**Kick-off: vehicle-mounted crop imaging pod**

Growers want every vine and tree counted, buds first and fruit later, without walking the rows. We will build a pod that rides on a quad, tractor or utility vehicle, looks sideways at the row and tags each picture with its position. It sells through farm-machinery dealers, who must be able to fit it and replace wearing parts with hand tools. Plan for 120 a year. It is a premium product: reliable pictures come before cost, but tooling must suit the volume.

**Needs**
- Take in the whole plant and also resolve single buds, at up to 5 m/s, in full sun or dusk.
- Process and store on board, with no data cable while working. Scans are unloaded by cable afterwards.
- Run from a separate 24 V battery, drawing 140 W.
- Fit a round steel rack tube, 32 mm outside and 2 mm wall, that leans up to 20° from upright. Hold the pod's middle at least 300 mm from the tube.
- Be aimed by hand, and come off at night, without tools. Any lighting must tilt at least 20° up and down, separately from the cameras.
- The pod, without mount or lead, stays within 360 mm wide, 300 mm deep and 240 mm high. Everything but battery and rack weighs at most 7.5 kg.

**Conditions**
- Rain, dust, strong sun and air up to 40 °C.
- Engine vibration, and shocks of 3 g.
- A branch pushing with 100 N on whatever sticks out furthest at the sides or front. It may spoil the aim but must break nothing.
- An operator may put 8 N m on any hand control.

We have a workshop with machining, welding and printing. Outside firms do castings, forgings, sheet metal, tube bending, plastic and rubber moulding, thermoforming, extrusion, springs, circuit boards and finishing.

# The design

## What the brief asks of the structure

Three loads size the pod and its mount.

- **Shock.** Pod and stage weigh about 3.5 kg and the arm about 1.7 kg. With 284 mm between the arm's balls, the arm level and the pod's weight up to 26 mm further out, the lower ball carries 3.5 × 9.81 × 0.31 + 1.7 × 9.81 × 0.142 = 13 N m at rest, and 39 N m at 3 g downward.
- **Branch.** 100 N on the outer lamp acts 428 mm out from the lower ball and 230 mm above it, a lever of 486 mm. That is 49 N m, or 50 with the weight.
- **Hand.** 8 N m on a greased M10 thread gives 8 / (0.14 × 0.010) = 5.7 kN.

## Four choices that fix the layout

| Question | Options | Choice |
|---|---|---|
| Reach and aim | A rigid bracket can't level the pod on a tube leaning 20°. One ball on a 300 mm stalk levels it but can't move it. Two balls on an arm do both. | Double-ball arm, one knob |
| Vibration | Rubber bobbins can be softer, but age in sun and may tear. Wire rope holds in every direction. | Two wire rope isolators |
| Light | One 80 W lamp throws shadows to one side and needs twice the heat sink in one place. Two of 40 W flank the cameras. | A lamp on each side wall |
| Heat in the housing | About 47 W arises inside. Sealed, 0.14 m² of skin at 8 W/m²K runs 47 / (0.14 × 8) = 42 K over the air, so 82 °C on a hot day. Filtered air at about 3.9 l/s runs 10 K over. | Fan, louvres and foam |

## Aiming with one knob

Each 57 mm ball is EPDM moulded on an aluminium core. Two cast shells pinch both balls, and one M10 bolt crosses the waist. Each socket presses 0.6 mm into the rubber, so one turn of the knob, 1.5 mm, eases the balls.

At 5 N m the bolt pulls about 3.5 kN, half for each ball. With a friction coefficient of 0.55, a ball holds 2 × 1.75 kN × 28.5 mm × 0.55 = 55 N m. That covers 39 N m with room and 50 N m barely. If it slips, aim is lost. Below a coefficient of 0.39, as rain may bring, it slips at 3 g too, so wet grip must be measured.

A spring sits 80 mm from the bolt toward the pod. It has 4.5 N/mm and is squeezed 30 mm, so it pushes with about 135 N. Further turns of the knob therefore open the pod's end while the lower ball stays gripped.

Two U-bolts and toothed saddles clamp the 6 mm steel bracket to the tube. At 8 N m a nut, each of four legs pulls about 5 kN; with friction of 0.2 they hold 0.2 × 2 × 20 kN × 16 mm = 128 N m about the tube. The branch gives 56.

## What the ropes do and don't filter

Two isolators of 50 N/mm carry 2.9 kg. The vertical resonance is √(100,000 / 2.9) / 2π = 30 Hz, so they calm vibration above about 42 Hz and amplify it near 30. At 3 g the pod sinks 85 / 100 = 0.9 mm of the 10.7 available.

They are soft in pitch, because their loops lie close to the middle: 100 N/mm × (24 mm)² = 58 N m/rad. The centre of mass is about 30 mm ahead of them, so the pod rests 28 N × 0.030 m / 58 = 0.0145 rad, about 0.8°, nose-down, which the upper ball takes out. The resonance in pitch lies below 30 Hz and has yet to be worked out.

## Cameras, shade and position

Two bought global-shutter stereo cameras stand upright: 2.2 mm lenses for the whole plant, 4 mm for detail. They share one laser-cut bracket on two dowels, so the bracket's place doesn't depend on screw play. A brow reaches 21 mm past the camera faces. A panel with a foam gasket closes the window; a red anodised bar is screwed through the panel to two spacers.

The satellite antenna sits on a 96 mm steel ground plate under a nylon dome painted without metal. Housing and lid are plastic too, so the wireless antenna can stay inside.

## Lamps that tilt and stay cool

Each lamp hangs on a hollow M16 × 1 stud that also passes its lead. A squeezed rubber washer is both brake and seal, and a pin in a groove stops the lamp at 25° each way.

A 40 W LED gives perhaps 28 W of heat. The sink has about 0.021 m² of surface; at an assumed 50 W/m²K it runs 28 / (50 × 0.021) = 27 K over the air. A thermistor cuts the current from 74 °C. The fan blows into the fins, and the air leaves on the side away from the housing.

## Making 120 a year

Moulds for large covers don't pay at this volume, so covers are printed and flat parts laser-cut.

| Pieces | Material | Process and what it asks |
|---|---|---|
| Housing | ASA, painted | Filament printing on its floor; pointed roofs over the lamps' pivot holes, metal inserts |
| Lid, dome, lamp bodies, covers, caps, knob, bushes, vents, LED holders | PA12 | Nylon powder printing; lid and dome painted |
| Arm shells | Aluminium A356, T6 | Sand casting, then milling; one pattern for both |
| Ball cores; balls | Aluminium 6061-T6; EPDM | Turning and milling; rubber moulding |
| Bracket | Steel S355, zinc | Laser |
| Floor and lower plates, camera bracket, panel, rims, fan guards | Aluminium 5052-H32 | Laser, flat |
| Ground plate | Galvanised steel DX51D | Laser |
| Heat sinks | Aluminium 6063-T6 | Extrusion, sawn and drilled |
| Reflectors; red bar | Aluminium 6061-T6 | Turning and milling; milling |
| Pivot studs; arm spring | Stainless 303; 304 | Turning; coiling |
| Gaskets and filters; LED seals; friction washers | Foam; silicone; EPDM | Cut from sheet |
| Power board, lamp drivers | FR4 | Etched and soldered |

Cameras, computer, link board, receiver, antennas, LEDs, fans, isolators, U-bolts and connectors are bought.

## Power and leads

Each lamp draws 1.9 A at 24 V with its fan, 91 W for two. The 12 V rail gives 3.35 A, 40 W, or 45 W before a converter of 90%. With the bay fan that makes 138 W.

A twin lead runs from a battery connector on the bracket, loosely round the arm, to a sealed M12 plug. Capped Ethernet and USB-C sockets unload scans.

## Building and opening it

1. Screw the isolators to the floor plate from below, add the lower plate with its ball, then mount computer and boards on top.
2. Hang the finished lamps on the housing, slide in the cameras on their bracket, and fit fan and caps.
3. Lower the housing on to the floor plate. No lead joins them yet; all are plugged in through the lid's opening.
4. Plug in the receiver while the lid is held up on its lead's loop, then close six side screws.
5. Clamp the bracket to the tube and close the arm round both balls.

Foam filters come off from outside with two screws a cap. An isolator is changed without opening the housing.

## Check against the brief

| Target | Verdict |
|---|---|
| 360 × 300 × 240 mm | Met: 320 wide, 258 deep with the plug, 204 high from dome to the nuts under the lower plate; the ball below counts as mount |
| 7.5 kg | Met by estimate: 6.7 kg |
| Tube 32 mm, 20° lean, 300 mm off | Met as drawn: 361 mm from tube axis to upper ball. Missed by 2 mm if the tube leans toward the pod, whose middle is 139 mm above that ball: 78 + 284 − 139 × sin 20° − 16 = 298 mm, so the arm must grow. Whether the 2 mm wall bears 10 kN a U-bolt must be calculated |
| Aim and removal without tools | Met: one knob and a hand-screwed plug; the lead must be laid anew after a large swing |
| Lamp tilt 20° | Met: 25° each way |
| 24 V, 140 W | Not shown: 138 W with an assumed converter of 90%, but over 140 W below 86%. Measure it, and lower the lamps' current if need be; the lamps need 20.8 V to start |
| Unloading by cable, none at work | Met: two sockets, with computer and 2 TB drive on board. Computing speed and hours per drive are still to be worked out |
| Dealer service with hand tools | Met for fitting, filters, fans, isolators and balls; missed for an LED, whose wires are soldered and potted. The spare part is therefore a whole lamp, ready wired, which costs the grower more than an LED; whether a dealer can reach its two nuts and its plug through the lid's opening must be tried before release |
| Whole plant and buds at 5 m/s, sun or dusk | To be tested, above all near 30 Hz and at the resonance in pitch, once the exposure that keeps buds sharp is calculated |
| 3 g | To be tested: 39 N m downward against about 55; for a sideways shock the pod's height above the arm lengthens the lever, by how much is to be worked out |
| 100 N branch | To be tested. On the brow it pitches the pod 12.7 / 58 = 0.22 rad, about 13°, if the ropes stay linear. The stress round a lamp's stud in the housing's wall needs a sum first |
| 8 N m on the knob | To be tested: half the bolt's pull, 2.85 kN, bends each shell's waist with 2.85 kN × 142 mm = 405 N m. The waist is 31 mm deep at the bolt, with a section modulus of about 4,150 mm³, so it bears an estimated 98 MPa. At 27 mm it would be 139 MPa, close to the yield of sand-cast A356-T6, and a crack there could drop the pod. A lamp forced against its stop puts 8 / 0.022 = 364 N on its pin, also to be tested |
| 40 °C | To be tested: bay air about 50 °C, lamp sinks about 67 °C, both before the sun's heat is added |
| Rain, dust and sun | To be tested. The lamps' driver boxes and the vented housing shed and drain water but aren't tight |
| Premium cost, 120 a year | Not costed; no injection moulds or die-casting dies, but quotes are needed for pattern, ball mould and extrusion die |

design.py (build123d, millimetres) builds the pieces and their assembly, and ends with product, the parts list, where each made piece names the folder of its shop programs. Its other words: bodies: what moves as one, the first standing still; joins: how the copies of a body hold; joints: a tree, each at 0 in the pose drawn; stops: copies that meet at the end of a range; springs: their two ends; cables: drawn only; order: each copy with the way it comes from, and how far; show: about six seconds of the product at work; stands: false if it is held, hung or bolted down; mounted: what a wall, door or bench holds; carries: the load of its use; yearly: how many are made in a year; spec: the ratings, loads, sizes and flows of such a product; drives: what moves each axis. Part 1 of 3:

FILE: design.py
"""Vehicle-mounted crop imaging pod on wire rope isolators and a double ball arm."""

import math
from functools import cache

from build123d import *


# ---- Mount and arm
BALL_D, BALL_HEIGHT, STEM_D, CORE_R = 57, 52, 25, 22.5  # D-size ball of 2.25 inch
FLANGE_W, FLANGE_L, FLANGE_T, FLANGE_R = 52, 78, 5, 10
FLANGE_HOLES = [(i * 18, j * 31) for i in (-1, 1) for j in (-1, 1)]
BALL_SPAN, ARM_RISE, RAIL_LEAN = 284, 16, 20
SHELL_ROWS = [(0, 29.5), (30, 30), (60, 31.2), (90, 33), (120, 35.7), (138, 35.3), (150, 33), (157, 29.5), (160, 25)]  # along the arm, radius
CHANNEL_ROWS = [(30, 0), (38, 9), (60, 20), (90, 27), (106, 24), (115, 17)]  # hollow toward each socket, solid at the waist
SHELL_GAP, NOTCH, PINCH = 2, 14.5, 0.6
RELIEF_R, RELIEF_Z, RELIEF_IN = 23.5, 7.5, 1  # each socket's bottom is relieved, 40 across, so that it grips on a wide ring
BOSS_D, BOSS_FOOT, BOSS_TOP, HEX_AF, HEX_DEPTH, BOLT_HOLE = 36, 8, 33, 17, 7, 11
SPRING_X, SEAT_Z, SPIGOT_H, SPRING_D, SPRING_WIRE, SPRING_FREE = 80, 21, 5, 20, 2.2, 72  # toward the pod, so that the lower ball stays gripped
RETAINER_T, KNOB_WASHER_T, THRUST_T, KNOB_NUT_AF, KNOB_NUT_L = 0.5, 2.5, 1.5, 17, 30
KNOB_R, KNOB_T, KNOB_HUB, KNOB_L, KNOB_TURN = 36, 15, 28, 38, 66
BRACKET_W, BRACKET_T, BRACKET_ENDS = 68, 6, (-92, 116)
RAIL_D, RAIL_ENDS, U_BOLT_D, U_BOLT_OUT, U_BOLTS = 32, (-120, 147.5), 8, 27, (50, 97)
SADDLE_L, SADDLE_W, SADDLE_H, SADDLE_WALL, SADDLE_T = 54, 14, 12, 2.5, 4  # the last: from bracket to rail
PLUG_AT, PLUG_T, PLUG_PITCH, CLIP_AT, CLIP_FOOT, CLIP_T, LEAD_D = (-68, 14), 16, 19, (-68, -28), 10, 1.2, 3  # battery plug and lead clip on the bracket's front
PLUG_HOLES, CLIP_HOLE = [(PLUG_AT[0] + i * PLUG_PITCH / 2, PLUG_AT[1]) for i in (-1, 1)], (CLIP_AT[0] + CLIP_FOOT, CLIP_AT[1])

# ---- Isolator stage
LOWER_W, LOWER_L, PLATE_T = 140, 124, 3
BAR_L, BAR_W, BAR_T, BAR_SCREW, BAR_STUD_L = 112, 11, 6, 50, 14
ISOLATOR_X, ISOLATOR_H, ISOLATOR_TRAVEL = 62.5, 28, 10.7
ROPE_D, ROPE_PITCH, ROPE_FIRST, LOOPS = 2, 7, 4, 5
LOWER_ROPE_HOLES = [j * (ROPE_FIRST + k * ROPE_PITCH) for j in (-1, 1) for k in range(LOOPS + 1)]
UPPER_ROPE_HOLES = [j * (ROPE_FIRST + (k + 0.5) * ROPE_PITCH) for j in (-1, 1) for k in range(LOOPS)]
ISOLATOR_HOLES = [(i * ISOLATOR_X, j * BAR_SCREW) for i in (-1, 1) for j in (-1, 1)]

# ---- Housing: z from its underside, y from its middle
POD_Z = (PLATE_T + ISOLATOR_H + PLATE_T + BALL_HEIGHT + BALL_SPAN * math.sin(math.radians(ARM_RISE))
         + (BALL_HEIGHT + BRACKET_T + SADDLE_T + RAIL_D) * math.sin(math.radians(RAIL_LEAN)) + RAIL_ENDS[1] * math.cos(math.radians(RAIL_LEAN)))
HALF_W, HALF_L, HEIGHT, WALL = 82, 86, 121, 4
BEVEL_Y, BEVEL_Z = 68, 90
BROW_Y, BROW_Z, BROW_X, SILL_Y, SILL_Z, LIP = -130, 111, 73, -127, 10, 3
SILL_X, SILL_SCOOP, SILL_SAG = 69, 11.5, 2.8  # between the cheeks the sill is scooped back and dished
LIP_ROOT = 5  # brow and cheeks thicken toward the housing
SCOOP = [(-122, 96), (-112.5, 84), (-107.5, 60), (-112.5, 37), (-121, 25)]
HOOD_BACK, NOSE_Y, NOSE_X, NOSE_ROOT, NOSE_TOP = -89, -109, 49.5, 63, 106
WINDOW_W, WINDOW_H, WINDOW_R, WINDOW_Z = 94, 91, 12, 59
SLOT_X, SLOT_W, SLOT_H, SLOT_Z, SLOT_DEPTH = 73, 4.5, 74, 69, 8
LID_SCREWS, LID_SCREW_Z, LID_SCREW_SUNK = (-58, -9.5, 39), 111, 0.4
LID_T, LID_FRONT, MOUTH_Y = 4, -98, (-80, 62)
TAB_W, TAB_T, TAB_PLAY = 14, 8, 0.5  # the play takes up the printed housing's shrinkage
KEY_TABS, KEY_PLAY, KEY_RIB = {-1: 12, 1: TAB_W}, 0.3, 3  # the middle tabs differ and stand between ribs, so the lid fits one way
FLOOR_W, FLOOR_L, HATCH_W, HATCH_L = 148, 156, 136, 120
FLOOR_SCREWS = [(i * 66, j * 70) for i in (-1, 1) for j in (-1, 1)]
GASKET_T, GASKET_SET = 3, 2  # free and squeezed
PANEL_HOLE, PANEL_NUT_AF = 16.2, 19  # M16 sockets and switch in the rear wall
SOCKET_AF, SOCKET_SUNK = 18, 1  # the data sockets' flanges are keyed in pockets inside the wall
SUPPLY_AT, SWITCH_AT, ETHERNET_AT, USB_AT = [(i * 61, z) for i in (-1, 1) for z in (64, 40)]
FILTER_T, FILTER_SQUEEZE, CAP_WALL, CAP_EAR_T, CAP_PITCH, CAP_SLOT, CAP_DROP = 5, 1, 3, 4, 8, 6.2, 8.5  # foam behind louvres, in and out
INTAKE_Z, INTAKE_W, CAP_W, CAP_EAR, CAP_LOUVRES, FILTER_GAP = 52, 57, 70, 40, 7, 4  # air comes in at the rear
OUTLET_Y, OUTLET_Z, OUTLET_WINDOW = 36, 54, (50, 32)  # it leaves by both side walls, behind the lamps
OUTLET_W, OUTLET_H, OUTLET_EAR, OUTLET_LOUVRES, OUTLET_GAP = 60, 46, 35, 4, 2
DRAINS, DRAIN_D = [(45, -57), (-45, 57)], 5  # M5 sintered plugs, the only way through the floor plate
TIE_Y, TIE_W, TIE_T, TIE_HOLDS = -30, 2.5, 0.8, 1.2  # cable ties, each round a flat lead and the bar of a lug
LUG_W, LUG_GAP, LUG_BAR, LUG_H, LID_TIE_Z = 8, 2, 2.5, 5, 96
AERIAL_Y, AERIAL_Z = 35, 97  # the wireless antenna, on the left wall
JACK_X, JACK_Y, JACK_Z, JACK_RIB, JACK_RIB_R, JACK_D = -70, 2, 88, 3, 6, 6.35  # its RP-SMA jack, 1/4-36, in a rib

# ---- Antenna
DOME_Y, DOME_D, DOME_SKIRT, DOME_H, DOME_WALL = -10, 146, 5, 23.5, 2.5
SEAT_D, SEAT_H, WELL_D, DOME_SEAL = 152, 5, 118, 1
SEAT_TOP = HEIGHT + LID_T + SEAT_H
DOME_SCREWS = [(64, 0), (0, 64), (-64, 0), (0, -64)]
GROUND_W, GROUND_T, GROUND_Z = 96, 2, HEIGHT + LID_T + 2
PATCH_SCREWS = [(i * 21, j * 21) for i in (-1, 1) for j in (-1, 1)]
RECEIVER_AT, RECEIVER_Z = (42, 28), 114
RECEIVER_SCREWS = [(i * 18, j * 18) for i in (-1, 1) for j in (-1, 1)]

# ---- Cameras
CAMERA_X, BASELINE, CAMERA_W, CAMERA_H, CAMERA_L, CAMERA_NOSE = (-4, 31.5), 50, 32, 94, 37, 9
CAMERA_BACK, CAMERA_SCREW, CAMERA_R = NOSE_Y + CAMERA_L, 30, 13
LENS_D, LENS_DEPTH = (13, 21.5), 4
PANEL_T, PANEL_W, PANEL_H, PANEL_R = 2, 100, 97, 15
PANEL_BACK = NOSE_Y + CAMERA_NOSE
RED_X, RED_W, RED_H, RED_T, RED_SCREW = -33.5, 22, 70, 7, 18
CARRY_W, CARRY_H, CARRY_T = 124, 84, 4  # camera bracket
CARRY_X, DOWEL_Z, DOWEL_D, DOWEL_L, ACCESS_D = 56.5, -24, 4, 12, 7
CARRY_NOTCH_X, CARRY_NOTCH_H = 51, 18  # both edges pass the lamps' bungs and leads
CARRY_SCREWS = [(i * CARRY_X, z) for i in (-1, 1) for z in (-35, 24)]

# ---- Lamps: x to the right, y to the rear, origin on the pivot
LAMP_X, PIVOT_Y, PIVOT_Z, LAMP_TILTS, LAMP_RANGE = 125, -60, 66, (21, -13), 25
BODY_X, BODY_Z, BODY_FRONT, BOX_BOTTOM, BOX_REAR, BOX_WALL, CEILING = 34, 30.5, -11, -48, 33, 2.5, -32
LOUVRES, LOUVRE_PITCH, LOUVRE_W, LOUVRE_L = 8, 6.6, 5, 19
SINK_L, SINK_W, SINK_H, SINK_BASE, SINK_RIB, FIN_T, FIN_PITCH, FINS = 60, 56, 25, 7, 6.5, 1.2, 3.8, 8
SINK_Y = BODY_FRONT + 3
FAN_W, FAN_T, GUARD_T, FAN_Y = 60, 25, 2, SINK_Y + SINK_H
FAN_HOLES = [(i * 25, j * 25) for i in (-1, 1) for j in (-1, 1)]  # 60 mm fan: holes on a square of 50
LED_D, LED_T, LED_FACE, LED_PROUD, LED_PAD = 54, 2, 30.6, 1.5, 24.5
LED_HOLES = [(i * 16.5, j * 16.5) for i in (-1, 1) for j in (-1, 1)]
HOLDER_T, HOLDER_BORE, LED_SEAL = 1, 38, (37.5, 31.5, 1.2)  # the holder insulates the reflector, and stops the seal's squeeze at a sixth
PAD_TURNS, PAD_WELL, PAD_WALL, PAD_WELL_H = (180, 270), 4.4, 1, 4  # anode and cathode are potted in wells of the holder
LED_WIRE, LED_WIRE_RISE = 1.9, 55
REFLECTOR_Z = LED_T + HOLDER_T
THROAT_R, MOUTH_R, CONE_WALL, REFLECTOR_H, REFLECTOR_FLANGE, REFLECTOR_FOOT, FOOT_T, FLATS_H, THROAT_H = 15.5, 28.5, 2, 18, 5, 42, 3, 3.5, 6
GLASS_D, GLASS_T, GLASS_SEAT, GLASS_GASKET, GLASS_GASKET_SET = 63, 2, 64.5, 1, 0.7
MOUTH_Z = REFLECTOR_H - GLASS_T - 2 * GLASS_GASKET_SET
RIM_D, RIM_BORE, RIM_T, LUG_D = 67, 59, 2, 10
LUGS = [(i * 26, j * 26) for i in (-1, 1) for j in (-1, 1)]
PAD_D, PAD_X, LEG_L, LEG_W, LEG_LEAN = 28, LAMP_X - HALF_W - 1.7, 36, 16, 11
WAY_W, WAY_X, LEG_COVER_T = 11, 37, 1  # the wire way in the leg passes a plug
STOP_R, STOP_D, STOP_L, STOP_PLAY, STOP_DEPTH = 22, 8, 3.7, 0.5, 2.8  # pin on the lamp, groove in the wall
STUD_D, STUD_BORE, STUD_AF, STUD_HEAD, STUD_L, STUD_PLAIN, STUD_X = 16, 12, 19, 3, 24, 10, 37.5  # M16 x 1; its bore passes a JST XH-3 plug
PIVOT_WASHER_T, THIN_NUT_T = 1.5, 4
PIVOT_BOSS, PIVOT_REACH = 3, 38  # the wall is thicker round each pivot
COVER_T, COVER_BOSS, BUSH_X, BUSH_Z, VENT_AT, VENT_W, VENT_L = 2, 2.2, -13, -36, (2, 17), 13, 28
FAN_WAY_W, FAN_WAY_H, FAN_WAY_Z = 5, 3, -40  # the fan's lead is laid in from below
WEEP_X, WEEP_Y, WEEP_W, WEEP_H = 31, -8, 5, 3  # drains the driver box of a lamp that looks down, at the front corner next to the housing
THERMISTOR_Z, GROOVE_Y, GROOVE_W, GROOVE_DEPTH = -17.5, 6, 2.4, 2.2  # the thermistor's lead lies in a groove of the chamber's wall
DRIVER_Y, DRIVER_W, DRIVER_L, DRIVER_R, DRIVER_Z = 10, 58, 33, 3.5, BOX_BOTTOM + COVER_BOSS
DRIVER_HOLES = [(i * 25, j * 12.5) for i in (-1, 1) for j in (-1, 1)]
DRIVER_PLUGS = {"supply": (0, 12.5), "led": (-20, -1.5), "fan": (-14, 12.5), "thermistor": (14, 12.5)}
ZH_PITCH, PH_PITCH, XH_PITCH, FIT_PITCH, VH_PITCH = 1.5, 2, 2.5, 3, 3.96  # JST and Micro-Fit sockets; EH is as XH

# ---- Electronics on the floor plate
VOLTS, BOARD_T, BOARD_Z = 24, 1.6, 9
BOARD_TOP = BOARD_Z + BOARD_T
CARRIER_AT, CARRIER_W, CARRIER_L, CARRIER_Z = (-14, -19.5), 100, 79, 22
CARRIER_HOLES = [(i * 42, j * 35.5) for i in (-1, 1) for j in (-1, 1)]
MODULE_AT, MODULE_W, MODULE_L, MODULE_T, MODULE_LIFT, CHIP_H = (-4, -9), 69.6, 45, 1.2, 5, 2.6  # Jetson Orin NX
COOLER_W, COOLER_L, COOLER_H, COOLER_FAN_T = 58, 40, 11, 10
LINK_AT, LINK_W, LINK_L = (52, -12), 30, 62
LINK_HOLES = [(i * 11, j * 27) for i in (-1, 1) for j in (-1, 1)]
POWER_AT, POWER_W, POWER_L, POWER_R = (0, 41), 116, 36, 2
POWER_HOLES = [(i * 54, j * 14) for i in (-1, 1) for j in (-1, 1)]
POWER_PLUGS = {"battery": (42, 11), "switch": (-40, 11), "computer": (-18.2, -11.5), "left": (-42, -13.5), "right": (42, -13.5), "fan": (-28, -13.5), "link": (31.5, -13.5)}
CARRIER_POSTS = [(CARRIER_AT[0] + x, CARRIER_AT[1] + y) for x, y in CARRIER_HOLES]
STANDOFFS = [(at[0] + x, at[1] + y) for at, holes in ((LINK_AT, LINK_HOLES), (POWER_AT, POWER_HOLES)) for x, y in holes]

BASE = (Align.CENTER, Align.CENTER, Align.MIN)
HANG = (Align.CENTER, Align.CENTER, Align.MAX)
INWARD = (Align.CENTER, Align.MAX, Align.CENTER)
FLIP, LEAD_IN = (180, 0, 0), 0.5


def across(y):
    """A sketch plane across the pod at y: its x is x, its y is z, and it faces forward."""
    return Plane.XZ.offset(-y)


def lean(radius, degrees):
    """A point below a lamp's pivot, leaning to the rear."""
    return radius * math.sin(math.radians(degrees)), -radius * math.cos(math.radians(degrees))


def bore(d, depth):
    """A hole along z, with a lead-in at its mouth."""
    with BuildPart() as part:
        Cylinder(d / 2, depth, align=BASE)
        Cone(d / 2 + LEAD_IN, d / 2, LEAD_IN, align=BASE)
    return part.part


# ---------------------------------------------------------------- mount and arm
def make_bracket():
    with BuildPart() as part:
        with BuildSketch():
            with Locations((sum(BRACKET_ENDS) / 2, 0)):
                RectangleRounded(BRACKET_ENDS[1] - BRACKET_ENDS[0], BRACKET_W, 6)
            with Locations([(y, x) for x, y in FLANGE_HOLES]):
                Circle(5.5 / 2, mode=Mode.SUBTRACT)
            with Locations([(x, j * (RAIL_D + U_BOLT_D) / 2) for x in U_BOLTS for j in (-1, 1)]):
                Circle(9 / 2, mode=Mode.SUBTRACT)
            with Locations(*PLUG_HOLES, CLIP_HOLE):
                Circle(3 / 2, mode=Mode.SUBTRACT)  # M3
        extrude(amount=BRACKET_T)
    return part.part


CORE_NECK, CORE_SHOULDER, CORE_CROWN, STEM_FILLET = 28, 30, 20, 3  # where the stem flares; degrees below the equator; height of the flat top


def core_corners():
    """Radius and height of the core's shoulder and of the rim of its flat top."""
    a = math.radians(CORE_SHOULDER)
    return (CORE_R * math.cos(a), BALL_HEIGHT - CORE_R * math.sin(a)), (math.sqrt(CORE_R**2 - CORE_CROWN**2), BALL_HEIGHT + CORE_CROWN)


@cache
def make_ball_core():
    shoulder, crown = core_corners()
    r = STEM_D / 2
    with BuildPart() as part:
        with BuildSketch():
            RectangleRounded(FLANGE_W, FLANGE_L, FLANGE_R)
            with Locations(FLANGE_HOLES):
                Circle(5.5 / 2, mode=Mode.SUBTRACT)
        extrude(amount=FLANGE_T)
        with BuildSketch(Plane.XZ):
            with BuildLine():
                Polyline(crown, (0, crown[1]), (0, FLANGE_T), (r + STEM_FILLET, FLANGE_T))
                RadiusArc((r + STEM_FILLET, FLANGE_T), (r, FLANGE_T + STEM_FILLET), STEM_FILLET)
                Polyline((r, FLANGE_T + STEM_FILLET), (r, CORE_NECK), shoulder)
                ThreePointArc(shoulder, (CORE_R, BALL_HEIGHT), crown)
            make_face()
        revolve(axis=Axis.Z)
    return part.part


def make_ball():
    with BuildPart() as part:
        Sphere(BALL_D / 2)
        with Locations((0, 0, -BALL_HEIGHT)):
            add(make_ball_core(), mode=Mode.SUBTRACT)
    return part.part


@cache
def shell_outside():
    """One half of the arm as a solid: x along it, z away from the split."""
    rows = [(-x, r) for x, r in SHELL_ROWS[:0:-1]] + SHELL_ROWS
    with BuildPart() as part:
        with BuildSketch():
            with BuildLine():
                Spline(rows)
                Polyline(rows[-1], (rows[-1][0], 0), (rows[0][0], 0), rows[0])
            make_face()
        revolve(axis=Axis.X, revolution_arc=180)
        split(bisect_by=Plane.XY.offset(SHELL_GAP))
        with BuildSketch(Plane.XY.offset(BOSS_FOOT)):
            Circle(BOSS_D / 2 + 1)
        with BuildSketch(Plane.XY.offset(BOSS_TOP)):
            Circle(BOSS_D / 2)
        loft()
        fillet([edge for edge in part.edges(Select.NEW) if edge.bounding_box().max.Z < BOSS_TOP - 1], 2)
    return part.part


@cache
def shell_room():
    """What is hollow in a shell: a channel toward each end, less the spring's seat, the sockets and the stem notches."""
    half = BALL_SPAN / 2
    with BuildPart() as part:
        with BuildSketch():
            with BuildLine():
                Spline(CHANNEL_ROWS, tangents=((0, 1), (1, -1)))
                Polyline(CHANNEL_ROWS[-1], (half, CHANNEL_ROWS[-1][1]), (half, 0), CHANNEL_ROWS[0])
            make_face()
            mirror(about=Plane.YZ)
        revolve(axis=Axis.X, revolution_arc=180)
        with Locations((SPRING_X, 0, SEAT_Z)):
            Cone(SPRING_D / 2 + 0.5, SPRING_D / 2 + 10, 2 * SPIGOT_H, align=BASE, mode=Mode.SUBTRACT)
            fillet(part.edges(Select.LAST).filter_by(GeomType.BSPLINE), 3)
            Cone(SPRING_D / 2 - SPRING_WIRE - 3, SPRING_D / 2 - SPRING_WIRE - 2.2, SPIGOT_H, align=HANG, mode=Mode.SUBTRACT)
        fillet(part.edges(Select.LAST).group_by(Axis.Z)[-1], 2)
        with Locations([(i * half, 0, -PINCH) for i in (-1, 1)]):
            Sphere(BALL_D / 2, rotation=(0, 90, 0))
        with Locations([(i * (half - RELIEF_IN), 0, RELIEF_Z) for i in (-1, 1)]):
            Sphere(RELIEF_R, rotation=(180, 0, 0))
        for i in (-1, 1):
            with BuildSketch(Plane.XZ):
                with Locations((i * (half + 20), 0)):
                    SlotCenterToCenter(52, 2 * NOTCH)
            extrude(amount=BALL_D, both=True)
        split(bisect_by=Plane.XY.offset(SHELL_GAP / 2))
    return part.part


def hex_recess():
    with BuildSketch(Plane.XY.offset(BOSS_TOP)) as recess:
        RegularPolygon(HEX_AF / 2, 6, major_radius=False)
        fillet(recess.vertices(), 2.2)  # round corners for the cutter
    return recess.sketch


def make_arm_shell():
    with BuildPart() as part:
        add(shell_outside())
        add(shell_room(), mode=Mode.SUBTRACT)
        extrude(hex_recess(), -HEX_DEPTH, mode=Mode.SUBTRACT)
        Cylinder(BOLT_HOLE / 2, BOSS_TOP, align=BASE, mode=Mode.SUBTRACT)
    return part.part


def make_arm_spring():
    with BuildPart() as part:
        Cylinder(SPRING_D / 2, 2 * SEAT_Z, align=BASE)
        Cylinder(SPRING_D / 2 - SPRING_WIRE, 2 * SEAT_Z, align=BASE, mode=Mode.SUBTRACT)
    return part.part


def make_knob():
    with BuildPart() as part:
        with BuildSketch(Plane.XZ) as wings:
            Polygon((-KNOB_R, 7), (-KNOB_HUB / 2, 4), (KNOB_HUB / 2, 4), (KNOB_R, 7), (KNOB_R, 22), (KNOB_HUB / 2, KNOB_L - 2), (-KNOB_HUB / 2, KNOB_L - 2), (-KNOB_R, 22), align=None)
            fillet(wings.vertices().filter_by(lambda v: abs(v.X) > KNOB_R - 1), 5)
        extrude(amount=KNOB_T / 2, both=True)
        fillet(part.edges().filter_by(Axis.Y, reverse=True), 2.5)
        with Locations([(i * (KNOB_R + KNOB_HUB / 2 - 2) / 2, 0, 0) for i in (-1, 1)]):
            Box(15, KNOB_T - 6, 18, align=BASE, mode=Mode.SUBTRACT)
        with Locations((0, 0, 0.5)):
            Cylinder(KNOB_HUB / 2, KNOB_L, align=BASE)
        fillet(part.edges().sort_by(Axis.Z)[-1], 2)
        with BuildSketch():
            RegularPolygon(KNOB_NUT_AF / 2 + 0.2, 6, major_radius=False)  # DIN 6334 M10 coupling nut, bonded in
        extrude(amount=KNOB_NUT_L, mode=Mode.SUBTRACT)
        Cylinder(BOLT_HOLE / 2, KNOB_L - 4, align=BASE, mode=Mode.SUBTRACT)
    return part.part


def make_rail():
    with BuildPart() as part:
        Cylinder(RAIL_D / 2, RAIL_ENDS[1] - RAIL_ENDS[0], align=BASE)
        Cylinder(RAIL_D / 2 - 2, RAIL_ENDS[1] - RAIL_ENDS[0], align=BASE, mode=Mode.SUBTRACT)
    return part.part


U_BOLT_LEG = RAIL_D / 2 + SADDLE_T + BRACKET_T + U_BOLT_OUT


def make_u_bolt():
    r = (RAIL_D + U_BOLT_D) / 2
    with BuildPart() as part:
        with BuildLine(Plane.YZ):
            Line((-r, U_BOLT_LEG), (-r, 0))
            ThreePointArc((-r, 0), (0, -r), (r, 0))
            Line((r, 0), (r, U_BOLT_LEG))
        with BuildSketch(Plane((0, -r, U_BOLT_LEG))):
            Circle(U_BOLT_D / 2)
        sweep()
    return part.part


def make_saddle():
    """A pressed channel whose two toothed cheeks cradle the rail; the teeth aren't drawn"""
    with BuildPart() as part:
        Box(SADDLE_W, SADDLE_L, SADDLE_H, align=HANG)
        fillet(part.edges().filter_by(Axis.Y).group_by(Axis.Z)[-1], 2)
        with Locations((0, 0, -SADDLE_WALL)):
            Box(SADDLE_W - 2 * SADDLE_WALL, SADDLE_L, SADDLE_H, align=HANG, mode=Mode.SUBTRACT)
        with Locations((0, 0, -SADDLE_T - RAIL_D / 2)):
            Cylinder(RAIL_D / 2, SADDLE_W, rotation=(0, 90, 0), mode=Mode.SUBTRACT)
        with GridLocations(0, RAIL_D + U_BOLT_D, 1, 2):
            Cylinder(8.5 / 2, SADDLE_WALL, align=HANG, mode=Mode.SUBTRACT)
    return part.part


def make_battery_plug():
    with BuildPart() as part:
        with BuildSketch():
            RectangleRounded(37, 48, 2)
            with GridLocations(PLUG_PITCH, 0, 2, 1):
                Circle(1.8, mode=Mode.SUBTRACT)
        extrude(amount=PLUG_T)
        with Locations([(i * 8, j * 24, PLUG_T / 2) for i in (-1, 1) for j in (-1, 1)]):
            Box(12, 16, 10, mode=Mode.SUBTRACT)
    return part.part


def make_lead_clip():
    """A P-clip round the twin lead."""
    with BuildPart() as part:
        with BuildSketch(Plane.XZ):
            with Locations((0, CLIP_T + LEAD_D)):
                Circle(LEAD_D + CLIP_T)
            Rectangle(CLIP_FOOT + 5, 2 * CLIP_T, align=Align.MIN)
            with Locations((0, CLIP_T + LEAD_D)):
                Circle(LEAD_D + 0.05, mode=Mode.SUBTRACT)
        extrude(amount=4.5, both=True)
        with Locations((CLIP_FOOT, 0)):
            Cylinder(3.5 / 2, 2 * CLIP_T, align=BASE, mode=Mode.SUBTRACT)
    return part.part


# ---------------------------------------------------------------- isolator stage
def make_lower_plate():
    with BuildPart() as part:
        with BuildSketch():
            RectangleRounded(LOWER_W, LOWER_L, 3)
            with Locations(FLANGE_HOLES):
                Circle(5.5 / 2, mode=Mode.SUBTRACT)
            with Locations(ISOLATOR_HOLES):
                Circle(4.5 / 2, mode=Mode.SUBTRACT)
        extrude(amount=PLATE_T)
    return part.part


def rope_bar(holes, tapped):
    """A bar of the bought isolator: two strips that clamp the ropes, with a seam between them."""
    with BuildPart() as part:
        Box(BAR_W, BAR_L, BAR_T)
        with BuildSketch():
            Rectangle(BAR_W, BAR_L)
            Rectangle(BAR_W - 0.6, BAR_L - 0.6, mode=Mode.SUBTRACT)
        extrude(amount=0.15, both=True, mode=Mode.SUBTRACT)
        with Locations([Location((0, j * BAR_SCREW, -BAR_T / 2), FLIP) for j in (-1, 1)]):
            if tapped:
                Hole(4 / 2)  # M4
            else:
                CounterSinkHole(4.5 / 2, 9 / 2, counter_sink_angle=90)  # ISO 10642 M4
        with Locations([(0, y) for y in holes]):
            Cylinder(ROPE_D / 2, BAR_W, rotation=(0, 90, 0), mode=Mode.SUBTRACT)
    return part.part


def make_lower_bar():
    return rope_bar(LOWER_ROPE_HOLES, tapped=True)


def make_upper_bar():
    return rope_bar(UPPER_ROPE_HOLES, tapped=False)


def make_rope():
    """Five loops, straight where they pass the bars."""
    x, r = BAR_W / 2, (ISOLATOR_H - BAR_T) / 2
    with BuildPart() as part:
        with BuildLine():
            for k in range(2 * LOOPS + 1):
                s, y = (-1) ** k, ROPE_FIRST + k * ROPE_PITCH / 2
                Line((s * x, y, -s * r), (-s * x, y, -s * r))
                if k < 2 * LOOPS:
                    TangentArc((-s * x, y, -s * r), (-s * x, y + ROPE_PITCH / 2, s * r), tangent=(-s, 0, 0))
        with BuildSketch(Plane((x, ROPE_FIRST, -r), z_dir=(-1, 0, 0))):
            Circle(ROPE_D / 2)
        sweep()
    return part.part


def make_floor_plate():
    with BuildPart() as part:
        with BuildSketch():
            RectangleRounded(FLOOR_W, FLOOR_L, 5)
            with Locations(FLOOR_SCREWS):
                Circle(5 / 2, mode=Mode.SUBTRACT)  # M4, with room for the printed housing's shrinkage
            with Locations(ISOLATOR_HOLES):
                Circle(5.4 / 2, mode=Mode.SUBTRACT)  # self-clinching nuts M4
            with Locations(CARRIER_POSTS + STANDOFFS):
                Circle(4.2 / 2, mode=Mode.SUBTRACT)  # self-clinching standoffs M3
            with Locations(DRAINS):
                Circle(DRAIN_D / 2, mode=Mode.SUBTRACT)  # M5
        extrude(amount=PLATE_T)
    return part.part


def make_drain_plug():
    """Water seeps out through its sintered core."""
    with BuildPart() as part:
        with BuildSketch():
            RegularPolygon(8 / 2, 6, major_radius=False)
        extrude(amount=3)
        Cylinder(DRAIN_D / 2, PLATE_T, align=HANG)
        chamfer(part.edges().sort_by(Axis.Z)[0], LEAD_IN)
    return part.part


def frame(width, length, radius, band, thickness):
    """A flat ring with round corners, by its outside."""
    with BuildPart() as part:
        with BuildSketch():
            RectangleRounded(width, length, radius)
            RectangleRounded(width - 2 * band, length - 2 * band, radius - band, mode=Mode.SUBTRACT)
        extrude(amount=thickness)
    return part.part


def ring(outside, bore, thickness):
    with BuildPart() as part:
        with BuildSketch():
            Circle(outside / 2)
            Circle(bore / 2, mode=Mode.SUBTRACT)
        extrude(amount=thickness)
    return part.part


FLOOR_SEAL = (HATCH_W + 10, HATCH_L + 10, 9, 3)  # width, length, corner, band
LID_SEAL = (2 * HALF_W - 2, MOUTH_Y[1] - MOUTH_Y[0] + 8, 4, 3)
LID_SEAL_Y = sum(MOUTH_Y) / 2
DOME_RING, CAMERA_HUG = (DOME_D - 1, DOME_D - 8), 1.2


def seal_groove(width, length, radius, band):
    return frame(width + 0.2, length + 0.2, radius + 0.1, band + 0.2, GASKET_SET)


def make_floor_gasket():
    return frame(*FLOOR_SEAL, GASKET_T)


def make_lid_gasket():
    return frame(*LID_SEAL, GASKET_T)


def make_panel_gasket():
    """Covers the panel: the housing squeezes its rim, and it hugs both cameras."""
    with BuildPart() as part:
        with BuildSketch():
            RectangleRounded(PANEL_W, PANEL_H, PANEL_R)
            with Locations([(x, 0) for x in CAMERA_X]):
                RectangleRounded(*camera_nose(-CAMERA_HUG), mode=Mode.SUBTRACT)
            with Locations((RED_X, 0)):
                RectangleRounded(RED_W, RED_H, RED_R, mode=Mode.SUBTRACT)
        extrude(amount=GASKET_T)
    return part.part


def make_dome_gasket():
    return ring(*DOME_RING, GASKET_T)


def make_glass_gasket():
    return ring(GLASS_SEAT - 0.5, RIM_BORE, GLASS_GASKET)


def make_led_seal():
    return ring(*LED_SEAL)


def make_friction_washer():
    return ring(PAD_D, STUD_D + 0.5, 2)


# ---------------------------------------------------------------- housing, lid and antenna
def pod_plan(root=0.0, lip=0.0):
    """The outline from above: straight sides, then the hood's cheeks closing in; set in by root and lip."""
    slope = (HALF_W - BROW_X) / (-BROW_Y - HALF_L)
    x, tip = HALF_W - root, BROW_X - lip - 5 * slope
    with BuildSketch() as plan:
        Polygon((-x, HALF_L), (-x, -HALF_L), (-tip, BROW_Y - 5), (tip, BROW_Y - 5), (x, -HALF_L), (x, HALF_L), align=None)
        fillet(plan.vertices().group_by(Axis.Y)[1], 25)
        fillet(plan.vertices().group_by(Axis.Y)[-1], 2)
    return plan.sketch


def brow(y):
    """The height of the brow's slope at y."""
    return HEIGHT - (HEIGHT - BROW_Z) * (y + HALF_L) / (BROW_Y + HALF_L)


def bow(sag):
    """A segment of a circle, on a chord from cheek to cheek."""
    with BuildSketch() as segment:
        with BuildLine():
            ThreePointArc((-SILL_X, 0), (0, sag), (SILL_X, 0))
            Line((SILL_X, 0), (-SILL_X, 0))
        make_face()
    return segment.sketch


def tie_lug():
    """A bar on two cheeks, behind which a cable tie passes."""
    out = LUG_GAP + LUG_BAR
    with BuildPart() as part:
        with BuildSketch(Plane.XZ):
            Polygon((0, -LUG_H / 2 - out), (out, -LUG_H / 2), (out, LUG_H / 2), (0, LUG_H / 2), align=None)
        extrude(amount=LUG_W / 2, both=True)
        with BuildSketch(Plane.XZ):
            Rectangle(2 * out, 4 * LUG_H)
            with Locations((LUG_GAP + LUG_BAR / 2, 0)):
                Rectangle(LUG_BAR, LUG_H, mode=Mode.SUBTRACT)
        extrude(amount=TIE_W / 2 + 0.5, both=True, mode=Mode.SUBTRACT)
    return part.part


TIE_LUGS = [Pos(i * (HALF_W - WALL - PIVOT_BOSS), TIE_Y, z) * Rot(0, 0, 90 + i * 90) for i, z in ((-1, PIVOT_Z), (1, PIVOT_Z), (1, LID_TIE_Z))]  # both lamps' leads, and the lid's
OUTLET_WALLS = [Plane((i * HALF_W, OUTLET_Y, OUTLET_Z), x_dir=(0, i, 0), z_dir=(i, 0, 0)) for i in (-1, 1)]


def housing_shell():
    inner, front = HALF_W - WALL, HOOD_BACK + WALL
    step, swing = PANEL_BACK - PANEL_T - GASKET_SET, LAMP_RANGE - math.degrees(STOP_PLAY / STOP_R)
    with BuildPart() as hood:
        with BuildSketch(Plane.YZ):
            Polygon((BROW_Y - 2, SILL_Z + LIP), (HOOD_BACK, SILL_Z + LIP), (HOOD_BACK, brow(HOOD_BACK) - LIP_ROOT), (BROW_Y - 2, brow(BROW_Y - 2) - LIP), align=None)
        extrude(amount=HALF_W, both=True)
        extrude(pod_plan(LIP_ROOT, LIP), HEIGHT, mode=Mode.INTERSECT)
        extrude(across(HOOD_BACK) * bow(-SILL_SAG).moved(Pos(0, SILL_Z + LIP)), HOOD_BACK - BROW_Y, dir=(0, -1, 0))
        # the nose that carries the cameras, with a gap under the brow
        with BuildSketch() as nose:
            Polygon((-NOSE_ROOT, HOOD_BACK), (-NOSE_X, NOSE_Y), (NOSE_X, NOSE_Y), (NOSE_ROOT, HOOD_BACK), align=None)
            fillet(nose.vertices().group_by(Axis.Y)[0], 4)
        extrude(amount=NOSE_TOP, mode=Mode.SUBTRACT)
        with BuildSketch():
            Polygon((LIP - NOSE_ROOT, HOOD_BACK), (-NOSE_X, NOSE_Y + LIP), (NOSE_X, NOSE_Y + LIP), (NOSE_ROOT - LIP, HOOD_BACK), align=None)
        extrude(amount=HEIGHT, mode=Mode.SUBTRACT)
    with BuildPart() as part:
        with BuildSketch(Plane.YZ) as side:
            with BuildLine():
                Polyline((SILL_Y, SILL_Z + LIP), (SILL_Y, SILL_Z), (-HALF_L, 0), (HALF_L, 0), (HALF_L, BEVEL_Z), (BEVEL_Y, HEIGHT), (-HALF_L, HEIGHT), (BROW_Y, BROW_Z), (BROW_Y, BROW_Z - LIP))
                Spline((BROW_Y, BROW_Z - LIP), *SCOOP, (SILL_Y, SILL_Z + LIP))
            make_face()
            fillet(side.vertices().filter_by(lambda v: (round(v.X), round(v.Y)) in ((BROW_Y, BROW_Z), (SILL_Y, SILL_Z))), 1.5)
        extrude(amount=HALF_W + 1, both=True)
        extrude(pod_plan(), HEIGHT, mode=Mode.INTERSECT)
        add(hood.part, mode=Mode.SUBTRACT)
        extrude(bow(SILL_SCOOP + 0.5).moved(Pos(0, SILL_Y - 0.5)), SILL_Z + 2 * LIP, dir=(0, 0, 1), mode=Mode.SUBTRACT)
        extrude(nose.sketch.moved(Pos(0, 0, SILL_Z)), NOSE_TOP - SILL_Z, dir=(0, 0, 1))
        # the room inside, open to the lid and to the floor plate
        with BuildSketch(Plane.YZ):
            Polygon((front, 5), (HALF_L - WALL, 5), (HALF_L - WALL, BEVEL_Z - 1), (BEVEL_Y - 2, HEIGHT - WALL), (MOUTH_Y[1], HEIGHT - WALL), (MOUTH_Y[1], HEIGHT), (MOUTH_Y[0], HEIGHT), (MOUTH_Y[0], HEIGHT - WALL), (front, HEIGHT - 2 * WALL), align=None)
        extrude(amount=inner, both=True, mode=Mode.SUBTRACT)
        with Locations(FLOOR_SCREWS):
            Cylinder(6, 14, align=BASE)
            add(bore(5, 9), mode=Mode.SUBTRACT)  # inserts M4
            with Locations((0, 0, 9)):
                Cone(5 / 2, 0, 3, align=BASE, mode=Mode.SUBTRACT)  # a pointed roof prints without support
        with BuildSketch():
            RectangleRounded(HATCH_W, HATCH_L, 4)
        extrude(amount=5, mode=Mode.SUBTRACT)
        add(seal_groove(*FLOOR_SEAL), mode=Mode.SUBTRACT)
        # window, panel pocket, and the slots, which are blind and rise inward so that rain runs out
        with BuildSketch(across(NOSE_Y)):
            with Locations((0, WINDOW_Z)):
                RectangleRounded(WINDOW_W, WINDOW_H, WINDOW_R)
        extrude(amount=NOSE_Y - front, mode=Mode.SUBTRACT)
        with BuildSketch(across(step)):
            with Locations((0, WINDOW_Z)):
                RectangleRounded(PANEL_W + 1, PANEL_H + 1, PANEL_R + 0.5)
        extrude(amount=step - front, mode=Mode.SUBTRACT)
        with BuildSketch(across(front)):
            with Locations((0, WINDOW_Z)):
                RectangleRounded(PANEL_W + 1 + 2 * LEAD_IN, PANEL_H + 1 + 2 * LEAD_IN, PANEL_R + 0.5 + LEAD_IN)
        extrude(amount=LEAD_IN, taper=45, mode=Mode.SUBTRACT)
        with BuildSketch(Plane.YZ.offset(SLOT_X), Plane.YZ.offset(-SLOT_X)):
            back, foot, head = HOOD_BACK + SLOT_DEPTH + LIP, SLOT_Z - SLOT_H / 2 - LIP, SLOT_Z + SLOT_H / 2 + LIP + 2
            Polygon((front, foot - back + front), (back, foot), (back, head), (front, head), align=None)
        extrude(amount=inner - SLOT_X, both=True)
        with BuildSketch(across(HOOD_BACK)):
            with Locations((-SLOT_X, SLOT_Z), (SLOT_X, SLOT_Z)):
                RectangleRounded(SLOT_W, SLOT_H, 1)
        extrude(amount=SLOT_DEPTH, dir=(0, 4, 1), mode=Mode.SUBTRACT)
        # bosses and dowel holes for the camera bracket
        with BuildSketch(across(CAMERA_BACK)):
            with Locations([(x, WINDOW_Z + z) for x, z in CARRY_SCREWS if z > 0]):
                Circle(5.5)
            for x, z in CARRY_SCREWS[::2]:
                SlotCenterPoint((x, WINDOW_Z + (z + DOWEL_Z) / 2), (x, WINDOW_Z + z), 11)
        extrude(amount=CAMERA_BACK - front)
        with Locations(across(CAMERA_BACK)):
            with Locations([(x, WINDOW_Z + z) for x, z in CARRY_SCREWS]):
                add(bore(5, 9.5), mode=Mode.SUBTRACT)  # inserts M4
            with Locations([(i * CARRY_X, WINDOW_Z + DOWEL_Z) for i in (-1, 1)]):
                add(bore(DOWEL_D + 0.1, DOWEL_L - CARRY_T), mode=Mode.SUBTRACT)
        for i in (-1, 1):
            wall = Plane((i * HALF_W, 0, 0), x_dir=(0, i, 0), z_dir=(i, 0, 0))
            with BuildSketch(across(front)):
                Polygon(*[(i * x, PIVOT_Z + z) for x, z in ((inner, -PIVOT_REACH - PIVOT_BOSS), (inner, PIVOT_REACH), (inner - PIVOT_BOSS, PIVOT_REACH - PIVOT_BOSS), (inner - PIVOT_BOSS, -PIVOT_REACH))][::i], align=None)
            extrude(amount=front - PIVOT_Y - PIVOT_REACH)
            # ribs on both sides of the lid's middle tab
            with BuildSketch(*[across(LID_SCREWS[1] + j * (KEY_TABS[i] / 2 + KEY_PLAY + KEY_RIB / 2)) for j in (-1, 1)]):
                Polygon(*[(i * x, z) for x, z in ((inner, LID_SCREW_Z - 3 * KEY_RIB), (inner, HEIGHT - 1), (inner - KEY_RIB, HEIGHT - 1), (inner - KEY_RIB, LID_SCREW_Z - 2 * KEY_RIB))][::i], align=None)
            extrude(amount=KEY_RIB / 2, both=True)
            with Locations(wall):
                with Locations([(i * y, LID_SCREW_Z) for y in LID_SCREWS]):
                    Cylinder(9.2 / 2, LID_SCREW_SUNK, align=HANG, mode=Mode.SUBTRACT)
                    Cylinder(4.5 / 2, WALL, align=HANG, mode=Mode.SUBTRACT)
                    with Locations((0, 0, -LID_SCREW_SUNK)):
                        Cone(2, 4.5, 2.5, align=HANG, mode=Mode.SUBTRACT)  # ISO 10642 M4
                # lamp pivot, and the groove for its stop pin
                with Locations((i * PIVOT_Y, PIVOT_Z)):
                    add(bore(STUD_D + 0.5, WALL + PIVOT_BOSS), rotation=FLIP, mode=Mode.SUBTRACT)
            with BuildSketch(wall):
                with Locations(Pos(i * PIVOT_Y, PIVOT_Z) * Rot(0, 0, 45)):
                    Rectangle((STUD_D + 0.5) / 2, (STUD_D + 0.5) / 2, align=Align.MIN)  # a pointed roof prints without support
            extrude(amount=-WALL - PIVOT_BOSS, mode=Mode.SUBTRACT)
            with BuildSketch(wall):
                with BuildLine(mode=Mode.PRIVATE) as track:
                    CenterArc((i * PIVOT_Y, PIVOT_Z), STOP_R, i * LEG_LEAN - 90 - swing, 2 * swing)
                SlotArc(track.wire(), STOP_D + 2 * STOP_PLAY)
            extrude(amount=-STOP_DEPTH, mode=Mode.SUBTRACT)
        # rear wall: sockets, main switch, the driver's way to the camera bracket's screws, and the air intake
        with BuildSketch(across(HALF_L)):
            with Locations(SUPPLY_AT, SWITCH_AT, ETHERNET_AT, USB_AT):
                Circle(PANEL_HOLE / 2)
            with Locations([(x, WINDOW_Z + z) for x, z in CARRY_SCREWS]):
                Circle(ACCESS_D / 2)
            with Locations((0, INTAKE_Z)):
                RegularPolygon(INTAKE_W / 2, 8, major_radius=False, rotation=22.5)
                with Locations(FAN_HOLES):
                    Circle(4.8 / 2)
        extrude(amount=WALL, mode=Mode.SUBTRACT)
        with BuildSketch(across(HALF_L - WALL)):
            with Locations(ETHERNET_AT, USB_AT):
                RegularPolygon(SOCKET_AF / 2 + 0.2, 6, major_radius=False, rotation=30)
        extrude(amount=-SOCKET_SUNK, mode=Mode.SUBTRACT)
        # bosses for the screws of the three louvred caps
        with Locations([across(HALF_L) * Pos(i * CAP_EAR, INTAKE_Z, WALL) for i in (-1, 1)], [wall * Location((j * OUTLET_EAR, 0, -WALL), FLIP) for wall in OUTLET_WALLS for j in (-1, 1)]):
            Cone(9.5, 4.5, 5, align=BASE)
            with Locations((0, 0, -WALL)):
                add(bore(4, 7.5), mode=Mode.SUBTRACT)  # inserts M3
        # air outlets, whose sills fall outward so that rain runs out
        for wall in OUTLET_WALLS:
            with BuildSketch(wall.offset(-WALL)) as window:
                with Locations((0, WALL / 2)):
                    Rectangle(*OUTLET_WINDOW)
                chamfer(window.vertices(), 4)
            extrude(amount=WALL, mode=Mode.SUBTRACT)
            extrude(window.sketch, WALL * math.sqrt(2), dir=wall.z_dir - Vector(0, 0, 1), mode=Mode.SUBTRACT)
        # lugs for cable ties, and the rib for the wireless antenna's jack
        with Locations(TIE_LUGS):
            add(tie_lug())
        with BuildSketch(across(JACK_Y)):
            tip, low = JACK_X + JACK_RIB_R, JACK_Z - JACK_RIB_R
            Polygon((-inner, low - inner - tip), (tip, low), (tip, JACK_Z + JACK_RIB_R), (-inner, JACK_Z + JACK_RIB_R), align=None)
            with Locations((JACK_X, JACK_Z)):
                Circle(JACK_D / 2 + 0.2, mode=Mode.SUBTRACT)
        extrude(amount=-JACK_RIB)
    return part.part


def make_housing():
    """Lengthwise along x, as it lies on the printer's bed."""
    with BuildPart() as part:
        add(housing_shell(), rotation=(0, 0, 90))
    return part.part

def louvred_cap(width, height, ear, louvres, gap):
    """Holds a filter, gap off the wall, behind louvres that overlap and shed rain."""
    pocket, wide, high = gap + FILTER_T, width - 2 * CAP_WALL, height - 2 * CAP_WALL
    with BuildPart() as part:
        with BuildSketch():
            RectangleRounded(width, height, CAP_WALL)
        extrude(amount=pocket + CAP_DROP)
        chamfer(part.edges().group_by(Axis.Z)[-1], 1)
        with BuildSketch():
            SlotCenterToCenter(2 * ear, 9)
            with GridLocations(2 * ear, 0, 2, 1):
                Circle(3.6 / 2, mode=Mode.SUBTRACT)
        extrude(amount=CAP_EAR_T)
        Box(wide, high, pocket, align=BASE, mode=Mode.SUBTRACT)
        with BuildSketch():
            Rectangle(wide + 2 * LEAD_IN, high + 2 * LEAD_IN)
        extrude(amount=LEAD_IN, taper=45, mode=Mode.SUBTRACT)
        with BuildSketch(Plane.YZ):
            with Locations([((k - (louvres - 2) / 2) * CAP_PITCH - CAP_SLOT / 2 - 0.5, pocket) for k in range(louvres)]):
                Polygon((0, 0), (CAP_SLOT, 0), (CAP_SLOT - CAP_DROP, CAP_DROP), (-CAP_DROP, CAP_DROP), align=None)
        extrude(amount=wide / 2 - 1.5, both=True, mode=Mode.SUBTRACT)
        with Locations([(x, CAP_WALL / 2 - height / 2) for x in (-6, -2, 2, 6)]):
            Box(2, CAP_WALL, 1, align=BASE, mode=Mode.SUBTRACT)  # weep slots
    return part.part


def filter_pad(width, height):
    """Open-cell foam, cut a little larger than the pocket of a cap of that size."""
    with BuildPart() as part:
        Box(width - 2 * CAP_WALL + FILTER_SQUEEZE, height - 2 * CAP_WALL + FILTER_SQUEEZE, FILTER_T, align=BASE)
    return part.part


def make_filter_cap():
    return louvred_cap(CAP_W, CAP_W, CAP_EAR, CAP_LOUVRES, FILTER_GAP)


def make_air_filter():
    return filter_pad(CAP_W, CAP_W)


def make_outlet_cap():
    return louvred_cap(OUTLET_W, OUTLET_H, OUTLET_EAR, OUTLET_LOUVRES, OUTLET_GAP)


def make_outlet_filter():
    return filter_pad(OUTLET_W, OUTLET_H)


def make_lid():
    top, tab = HEIGHT + LID_T, HALF_W - WALL - TAB_PLAY
    with BuildPart() as part:
        with BuildSketch(Plane.YZ) as side:
            Polygon((LID_FRONT, brow(LID_FRONT) + 0.2), (-HALF_L - 0.9, HEIGHT), (BEVEL_Y, HEIGHT), (BEVEL_Y, top), (-HALF_L, top), (LID_FRONT, top - 0.8), align=None)
            fillet(side.vertices().group_by(Axis.X)[0].sort_by(Axis.Y)[-1], 3)
        extrude(amount=HALF_W + 1, both=True)
        extrude(pod_plan(), top, mode=Mode.INTERSECT)
        with Locations((0, LID_SEAL_Y, HEIGHT)):
            add(seal_groove(*LID_SEAL), mode=Mode.SUBTRACT)
        # tabs that take the side screws
        for i in (-1, 1):
            with BuildSketch(Plane.YZ.offset(i * tab)) as tabs:
                for y, width in zip(LID_SCREWS, (TAB_W, KEY_TABS[i], TAB_W)):
                    with Locations((y, (LID_SCREW_Z - 6 + top - 1) / 2)):
                        Rectangle(width, top - 1 - LID_SCREW_Z + 6)
                chamfer(tabs.vertices().group_by(Axis.Y)[0], 2)
            extrude(amount=-i * TAB_T)
            with Locations([(i * tab, y, LID_SCREW_Z) for y in LID_SCREWS]):
                add(bore(5, TAB_T), rotation=(0, -i * 90, 0), mode=Mode.SUBTRACT)  # inserts M4
        # antenna seat, with a well for the ground plate
        with Locations((0, DOME_Y, top)):
            Cone(SEAT_D / 2, DOME_D / 2 + 1, SEAT_H, align=BASE)
            Cylinder(WELL_D / 2, SEAT_H, align=BASE, mode=Mode.SUBTRACT)
            Cylinder(7 / 2, LID_T, align=HANG, mode=Mode.SUBTRACT)
            with Locations((0, 0, SEAT_H + DOME_SEAL - GASKET_SET)):
                add(ring(DOME_RING[0] + 0.2, DOME_RING[1] - 0.2, GASKET_SET), mode=Mode.SUBTRACT)
            with Locations(PATCH_SCREWS):
                Cylinder(5, GROUND_Z - top, align=BASE)
                Cylinder(5, LID_T + 2, align=HANG)
            with Locations([(x, y, GROUND_Z - top) for x, y in PATCH_SCREWS]):
                add(bore(4, 6), rotation=FLIP, mode=Mode.SUBTRACT)  # inserts M3
            with Locations(DOME_SCREWS):
                Cylinder(3.4 / 2, 2 * SEAT_H, mode=Mode.SUBTRACT)
        with Locations([(RECEIVER_AT[0] + x, RECEIVER_AT[1] + y, RECEIVER_Z) for x, y in RECEIVER_SCREWS]):
            Cylinder(4, HEIGHT - RECEIVER_Z, align=BASE)
            add(bore(4, 6), mode=Mode.SUBTRACT)  # inserts M3
    return part.part


def make_dome():
    def cap(r, height, skirt):
        with BuildPart() as solid:
            with BuildSketch(Plane.XZ):
                with BuildLine():
                    Polyline((0, height), (0, 0), (r, 0), (r - 1, skirt))
                    TangentArc((0, height), (r - 1, skirt), tangent=(1, 0))
                make_face()
            revolve(axis=Axis.Z)
        return solid.part

    with BuildPart() as room:
        add(cap(DOME_D / 2 - WALL, DOME_H - DOME_WALL, DOME_SKIRT - 1))
        with Locations(DOME_SCREWS):
            Cylinder(4, DOME_H, align=BASE, mode=Mode.SUBTRACT)
    with BuildPart() as part:
        add(cap(DOME_D / 2, DOME_H, DOME_SKIRT))
        add(room.part, mode=Mode.SUBTRACT)
        with Locations([(x, y, -DOME_SEAL) for x, y in DOME_SCREWS]):
            Cylinder(4, DOME_SEAL, align=BASE)
            add(bore(4, 6.5), mode=Mode.SUBTRACT)  # inserts M3
    return part.part


GROUND_CORNER, GROUND_HOLE = 24, 28


def make_ground_plate():
    with BuildPart() as part:
        with BuildSketch() as plan:
            Rectangle(GROUND_W, GROUND_W)
            fillet(plan.vertices(), GROUND_CORNER + 2)
            Circle(GROUND_HOLE / 2, mode=Mode.SUBTRACT)
            with Locations(PATCH_SCREWS):
                Circle(3.4 / 2, mode=Mode.SUBTRACT)
        extrude(amount=GROUND_T)
    return part.part


def bare_board(width, length, radius, holes):
    with BuildPart() as part:
        with BuildSketch():
            RectangleRounded(width, length, radius)
            with Locations(holes):
                Circle(3.2 / 2, mode=Mode.SUBTRACT)
        extrude(amount=BOARD_T)
    return part.part


def make_patch_board():
    with BuildPart() as part:
        add(bare_board(52, 52, 4, PATCH_SCREWS))
        Cylinder(GROUND_HOLE / 2 - 2, 3, align=HANG)  # amplifier can
        Cylinder(2.5, 9, align=HANG)  # MMCX plug
    return part.part


def make_patch():
    with BuildPart() as part:
        with BuildSketch():
            RectangleRounded(35, 35, 4)
        extrude(amount=7)
        chamfer(part.edges().group_by(Axis.Z)[-1], 1)
    return part.part


def make_receiver():
    with BuildPart() as part:
        add(bare_board(44, 44, 2, RECEIVER_SCREWS))
        with Locations((0, 0, BOARD_T)):
            Box(17, 22, 2.5, align=BASE)
            with Locations((-18, 0)):
                Box(8, 6, 6, align=BASE)  # MMCX socket
            with Locations((0, -18)):
                Box(12, 6, 5, align=BASE)  # serial socket
    return part.part


# ---------------------------------------------------------------- cameras
def camera_nose(play=0.0):
    """Width, height and corner of a camera's nose, with play on each side."""
    return CAMERA_W - 2 + 2 * play, CAMERA_H - 4 + 2 * play, CAMERA_R - 1 + play


def camera(lens):
    """A stereo camera, its back on z = 0; lens is the diameter of its two lens wells."""
    with BuildPart() as part:
        with BuildSketch():
            RectangleRounded(CAMERA_W, CAMERA_H, CAMERA_R)
        extrude(amount=CAMERA_L - CAMERA_NOSE)
        with BuildSketch():
            RectangleRounded(*camera_nose())
        extrude(amount=CAMERA_L)
        chamfer(part.edges().group_by(Axis.Z)[-1], 1)
        with Locations([(0, j * BASELINE / 2, CAMERA_L) for j in (-1, 1)]):
            Cylinder(lens / 2, LENS_DEPTH, align=HANG, mode=Mode.SUBTRACT)
        with Locations((0, -CAMERA_SCREW), (0, CAMERA_SCREW)):
            Cylinder(4 / 2, 8, align=BASE, mode=Mode.SUBTRACT)  # M4
        Cylinder(4.5, 12, align=HANG)  # FAKRA socket
    return part.part


def lens(d):
    """A stepped barrel round a domed front element."""
    r, glass = d / 2, 3.6
    with BuildPart() as part:
        with BuildSketch(Plane.XZ):
            with BuildLine():
                Polyline((0, 2.6), (0, 0), (r, 0), (r, LENS_DEPTH - 0.4), (r - 0.7, LENS_DEPTH - 0.4), ((r + glass) / 2, 2.6), ((r + glass) / 2, 1.8), (glass, 1.4))
                TangentArc((0, 2.6), (glass, 1.4), tangent=(1, 0))
            make_face()
        revolve(axis=Axis.Z)
    return part.part


def make_wide_camera():
    return camera(LENS_D[0])


def make_long_camera():
    return camera(LENS_D[1])


def make_coax_plug():
    """A right-angle FAKRA plug: its mouth on z = 0, its lead leaves toward -y."""
    with BuildPart() as part:
        Box(11.5, 11.5, 15, align=BASE)
        with Locations((0, 0, 11)):
            Cylinder(3, 13, rotation=(90, 0, 0), align=BASE)
        Cylinder(4.5, 7, align=BASE, mode=Mode.SUBTRACT)
    return part.part


RED_HOLES = [(RED_X, -RED_SCREW), (RED_X, RED_SCREW)]


def make_sensor_panel():
    with BuildPart() as part:
        with BuildSketch():
            RectangleRounded(PANEL_W, PANEL_H, PANEL_R)
            with Locations([(x, 0) for x in CAMERA_X]):
                RectangleRounded(*camera_nose(0.4), mode=Mode.SUBTRACT)
            with Locations(RED_HOLES):
                Circle(2.9 / 2, mode=Mode.SUBTRACT)
        extrude(amount=PANEL_T)
    return part.part


RED_R, RED_BORE, RED_SUNK, RED_EDGE = 1.5, 5, 4.5, 0.4


def make_red_bar():
    with BuildPart() as part:
        with BuildSketch():
            RectangleRounded(RED_W, RED_H, RED_R)
        extrude(amount=RED_T)
        chamfer(part.edges().group_by(Axis.Z)[-1], RED_EDGE)
        with Locations((0, -RED_SCREW, RED_T), (0, RED_SCREW, RED_T)):
            CounterBoreHole(2.9 / 2, RED_BORE / 2, RED_SUNK)
    return part.part


CARRY_WINDOW, SPACER_L = (22, 22, 4), CAMERA_L - CAMERA_NOSE  # two spacers back the panel behind the red bar


def make_camera_bracket():
    with BuildPart() as part:
        with BuildSketch() as plate:
            RectangleRounded(CARRY_W, CARRY_H, 5)
            with Locations(CARRY_SCREWS):
                Circle(4.8 / 2, mode=Mode.SUBTRACT)
            with Locations([(x, j * CAMERA_SCREW) for x in CAMERA_X for j in (-1, 1)]):
                Circle(4.5 / 2, mode=Mode.SUBTRACT)
            with Locations([(x, 0) for x in CAMERA_X]):
                Circle(8, mode=Mode.SUBTRACT)
            with Locations((RED_X, 0)):
                RectangleRounded(*CARRY_WINDOW, mode=Mode.SUBTRACT)
            with Locations(RED_HOLES):
                Circle(2.9 / 2, mode=Mode.SUBTRACT)
            for i in (-1, 1):
                SlotCenterPoint((i * CARRY_W / 2, PIVOT_Z - WINDOW_Z), (i * (CARRY_NOTCH_X + CARRY_NOTCH_H / 2), PIVOT_Z - WINDOW_Z), CARRY_NOTCH_H, mode=Mode.SUBTRACT)
            fillet(plate.vertices().filter_by(lambda v: abs(v.X) > CARRY_W / 2 - 0.1 and abs(v.Y - PIVOT_Z + WINDOW_Z) < CARRY_NOTCH_H), 1.5)
            # a hole for one dowel, and a fork for the other
            with Locations((-CARRY_X, DOWEL_Z)):
                Circle(DOWEL_D / 2 + 0.1, mode=Mode.SUBTRACT)
            SlotCenterPoint((CARRY_W / 2, DOWEL_Z), (CARRY_X - 1, DOWEL_Z), DOWEL_D + 0.2, mode=Mode.SUBTRACT)
        extrude(amount=CARRY_T)
    return part.part


# ---------------------------------------------------------------- lamps
def box_plan(z, front_corner, inset=0.0):
    """The outline of a lamp's driver box at height z, with bevelled corners."""
    x, front, rear, a, b = BODY_X - inset, BODY_FRONT + inset, BOX_REAR - inset, front_corner - 0.6 * inset, 8 - 0.6 * inset
    with BuildSketch(Plane.XY.offset(z)) as plan:
        Polygon((-x, front + a), (a - x, front), (x - a, front), (x, front + a), (x, rear - b), (x - b, rear), (b - x, rear), (-x, rear - b), align=None)
    return plan.sketch


CHAMBER_X, CHAMBER_Z = SINK_L / 2 + 0.5, SINK_W / 2 + 0.3


def leg_cover_outline(play=0.0):
    """The wall between the wet chamber and the wire way, seen along x."""
    with BuildSketch() as outline:
        Circle(PAD_D / 2 - 1.5 - play)
        SlotCenterPoint(lean(LEG_L / 2, LEG_LEAN), (0, 0), LEG_W - 2 - 2 * play)
        with Locations((play - STUD_AF / 2 - 0.25, play - CHAMBER_Z)):
            Rectangle(2 * PAD_D, 2 * PAD_D, align=Align.MIN, mode=Mode.INTERSECT)
    return outline.sketch
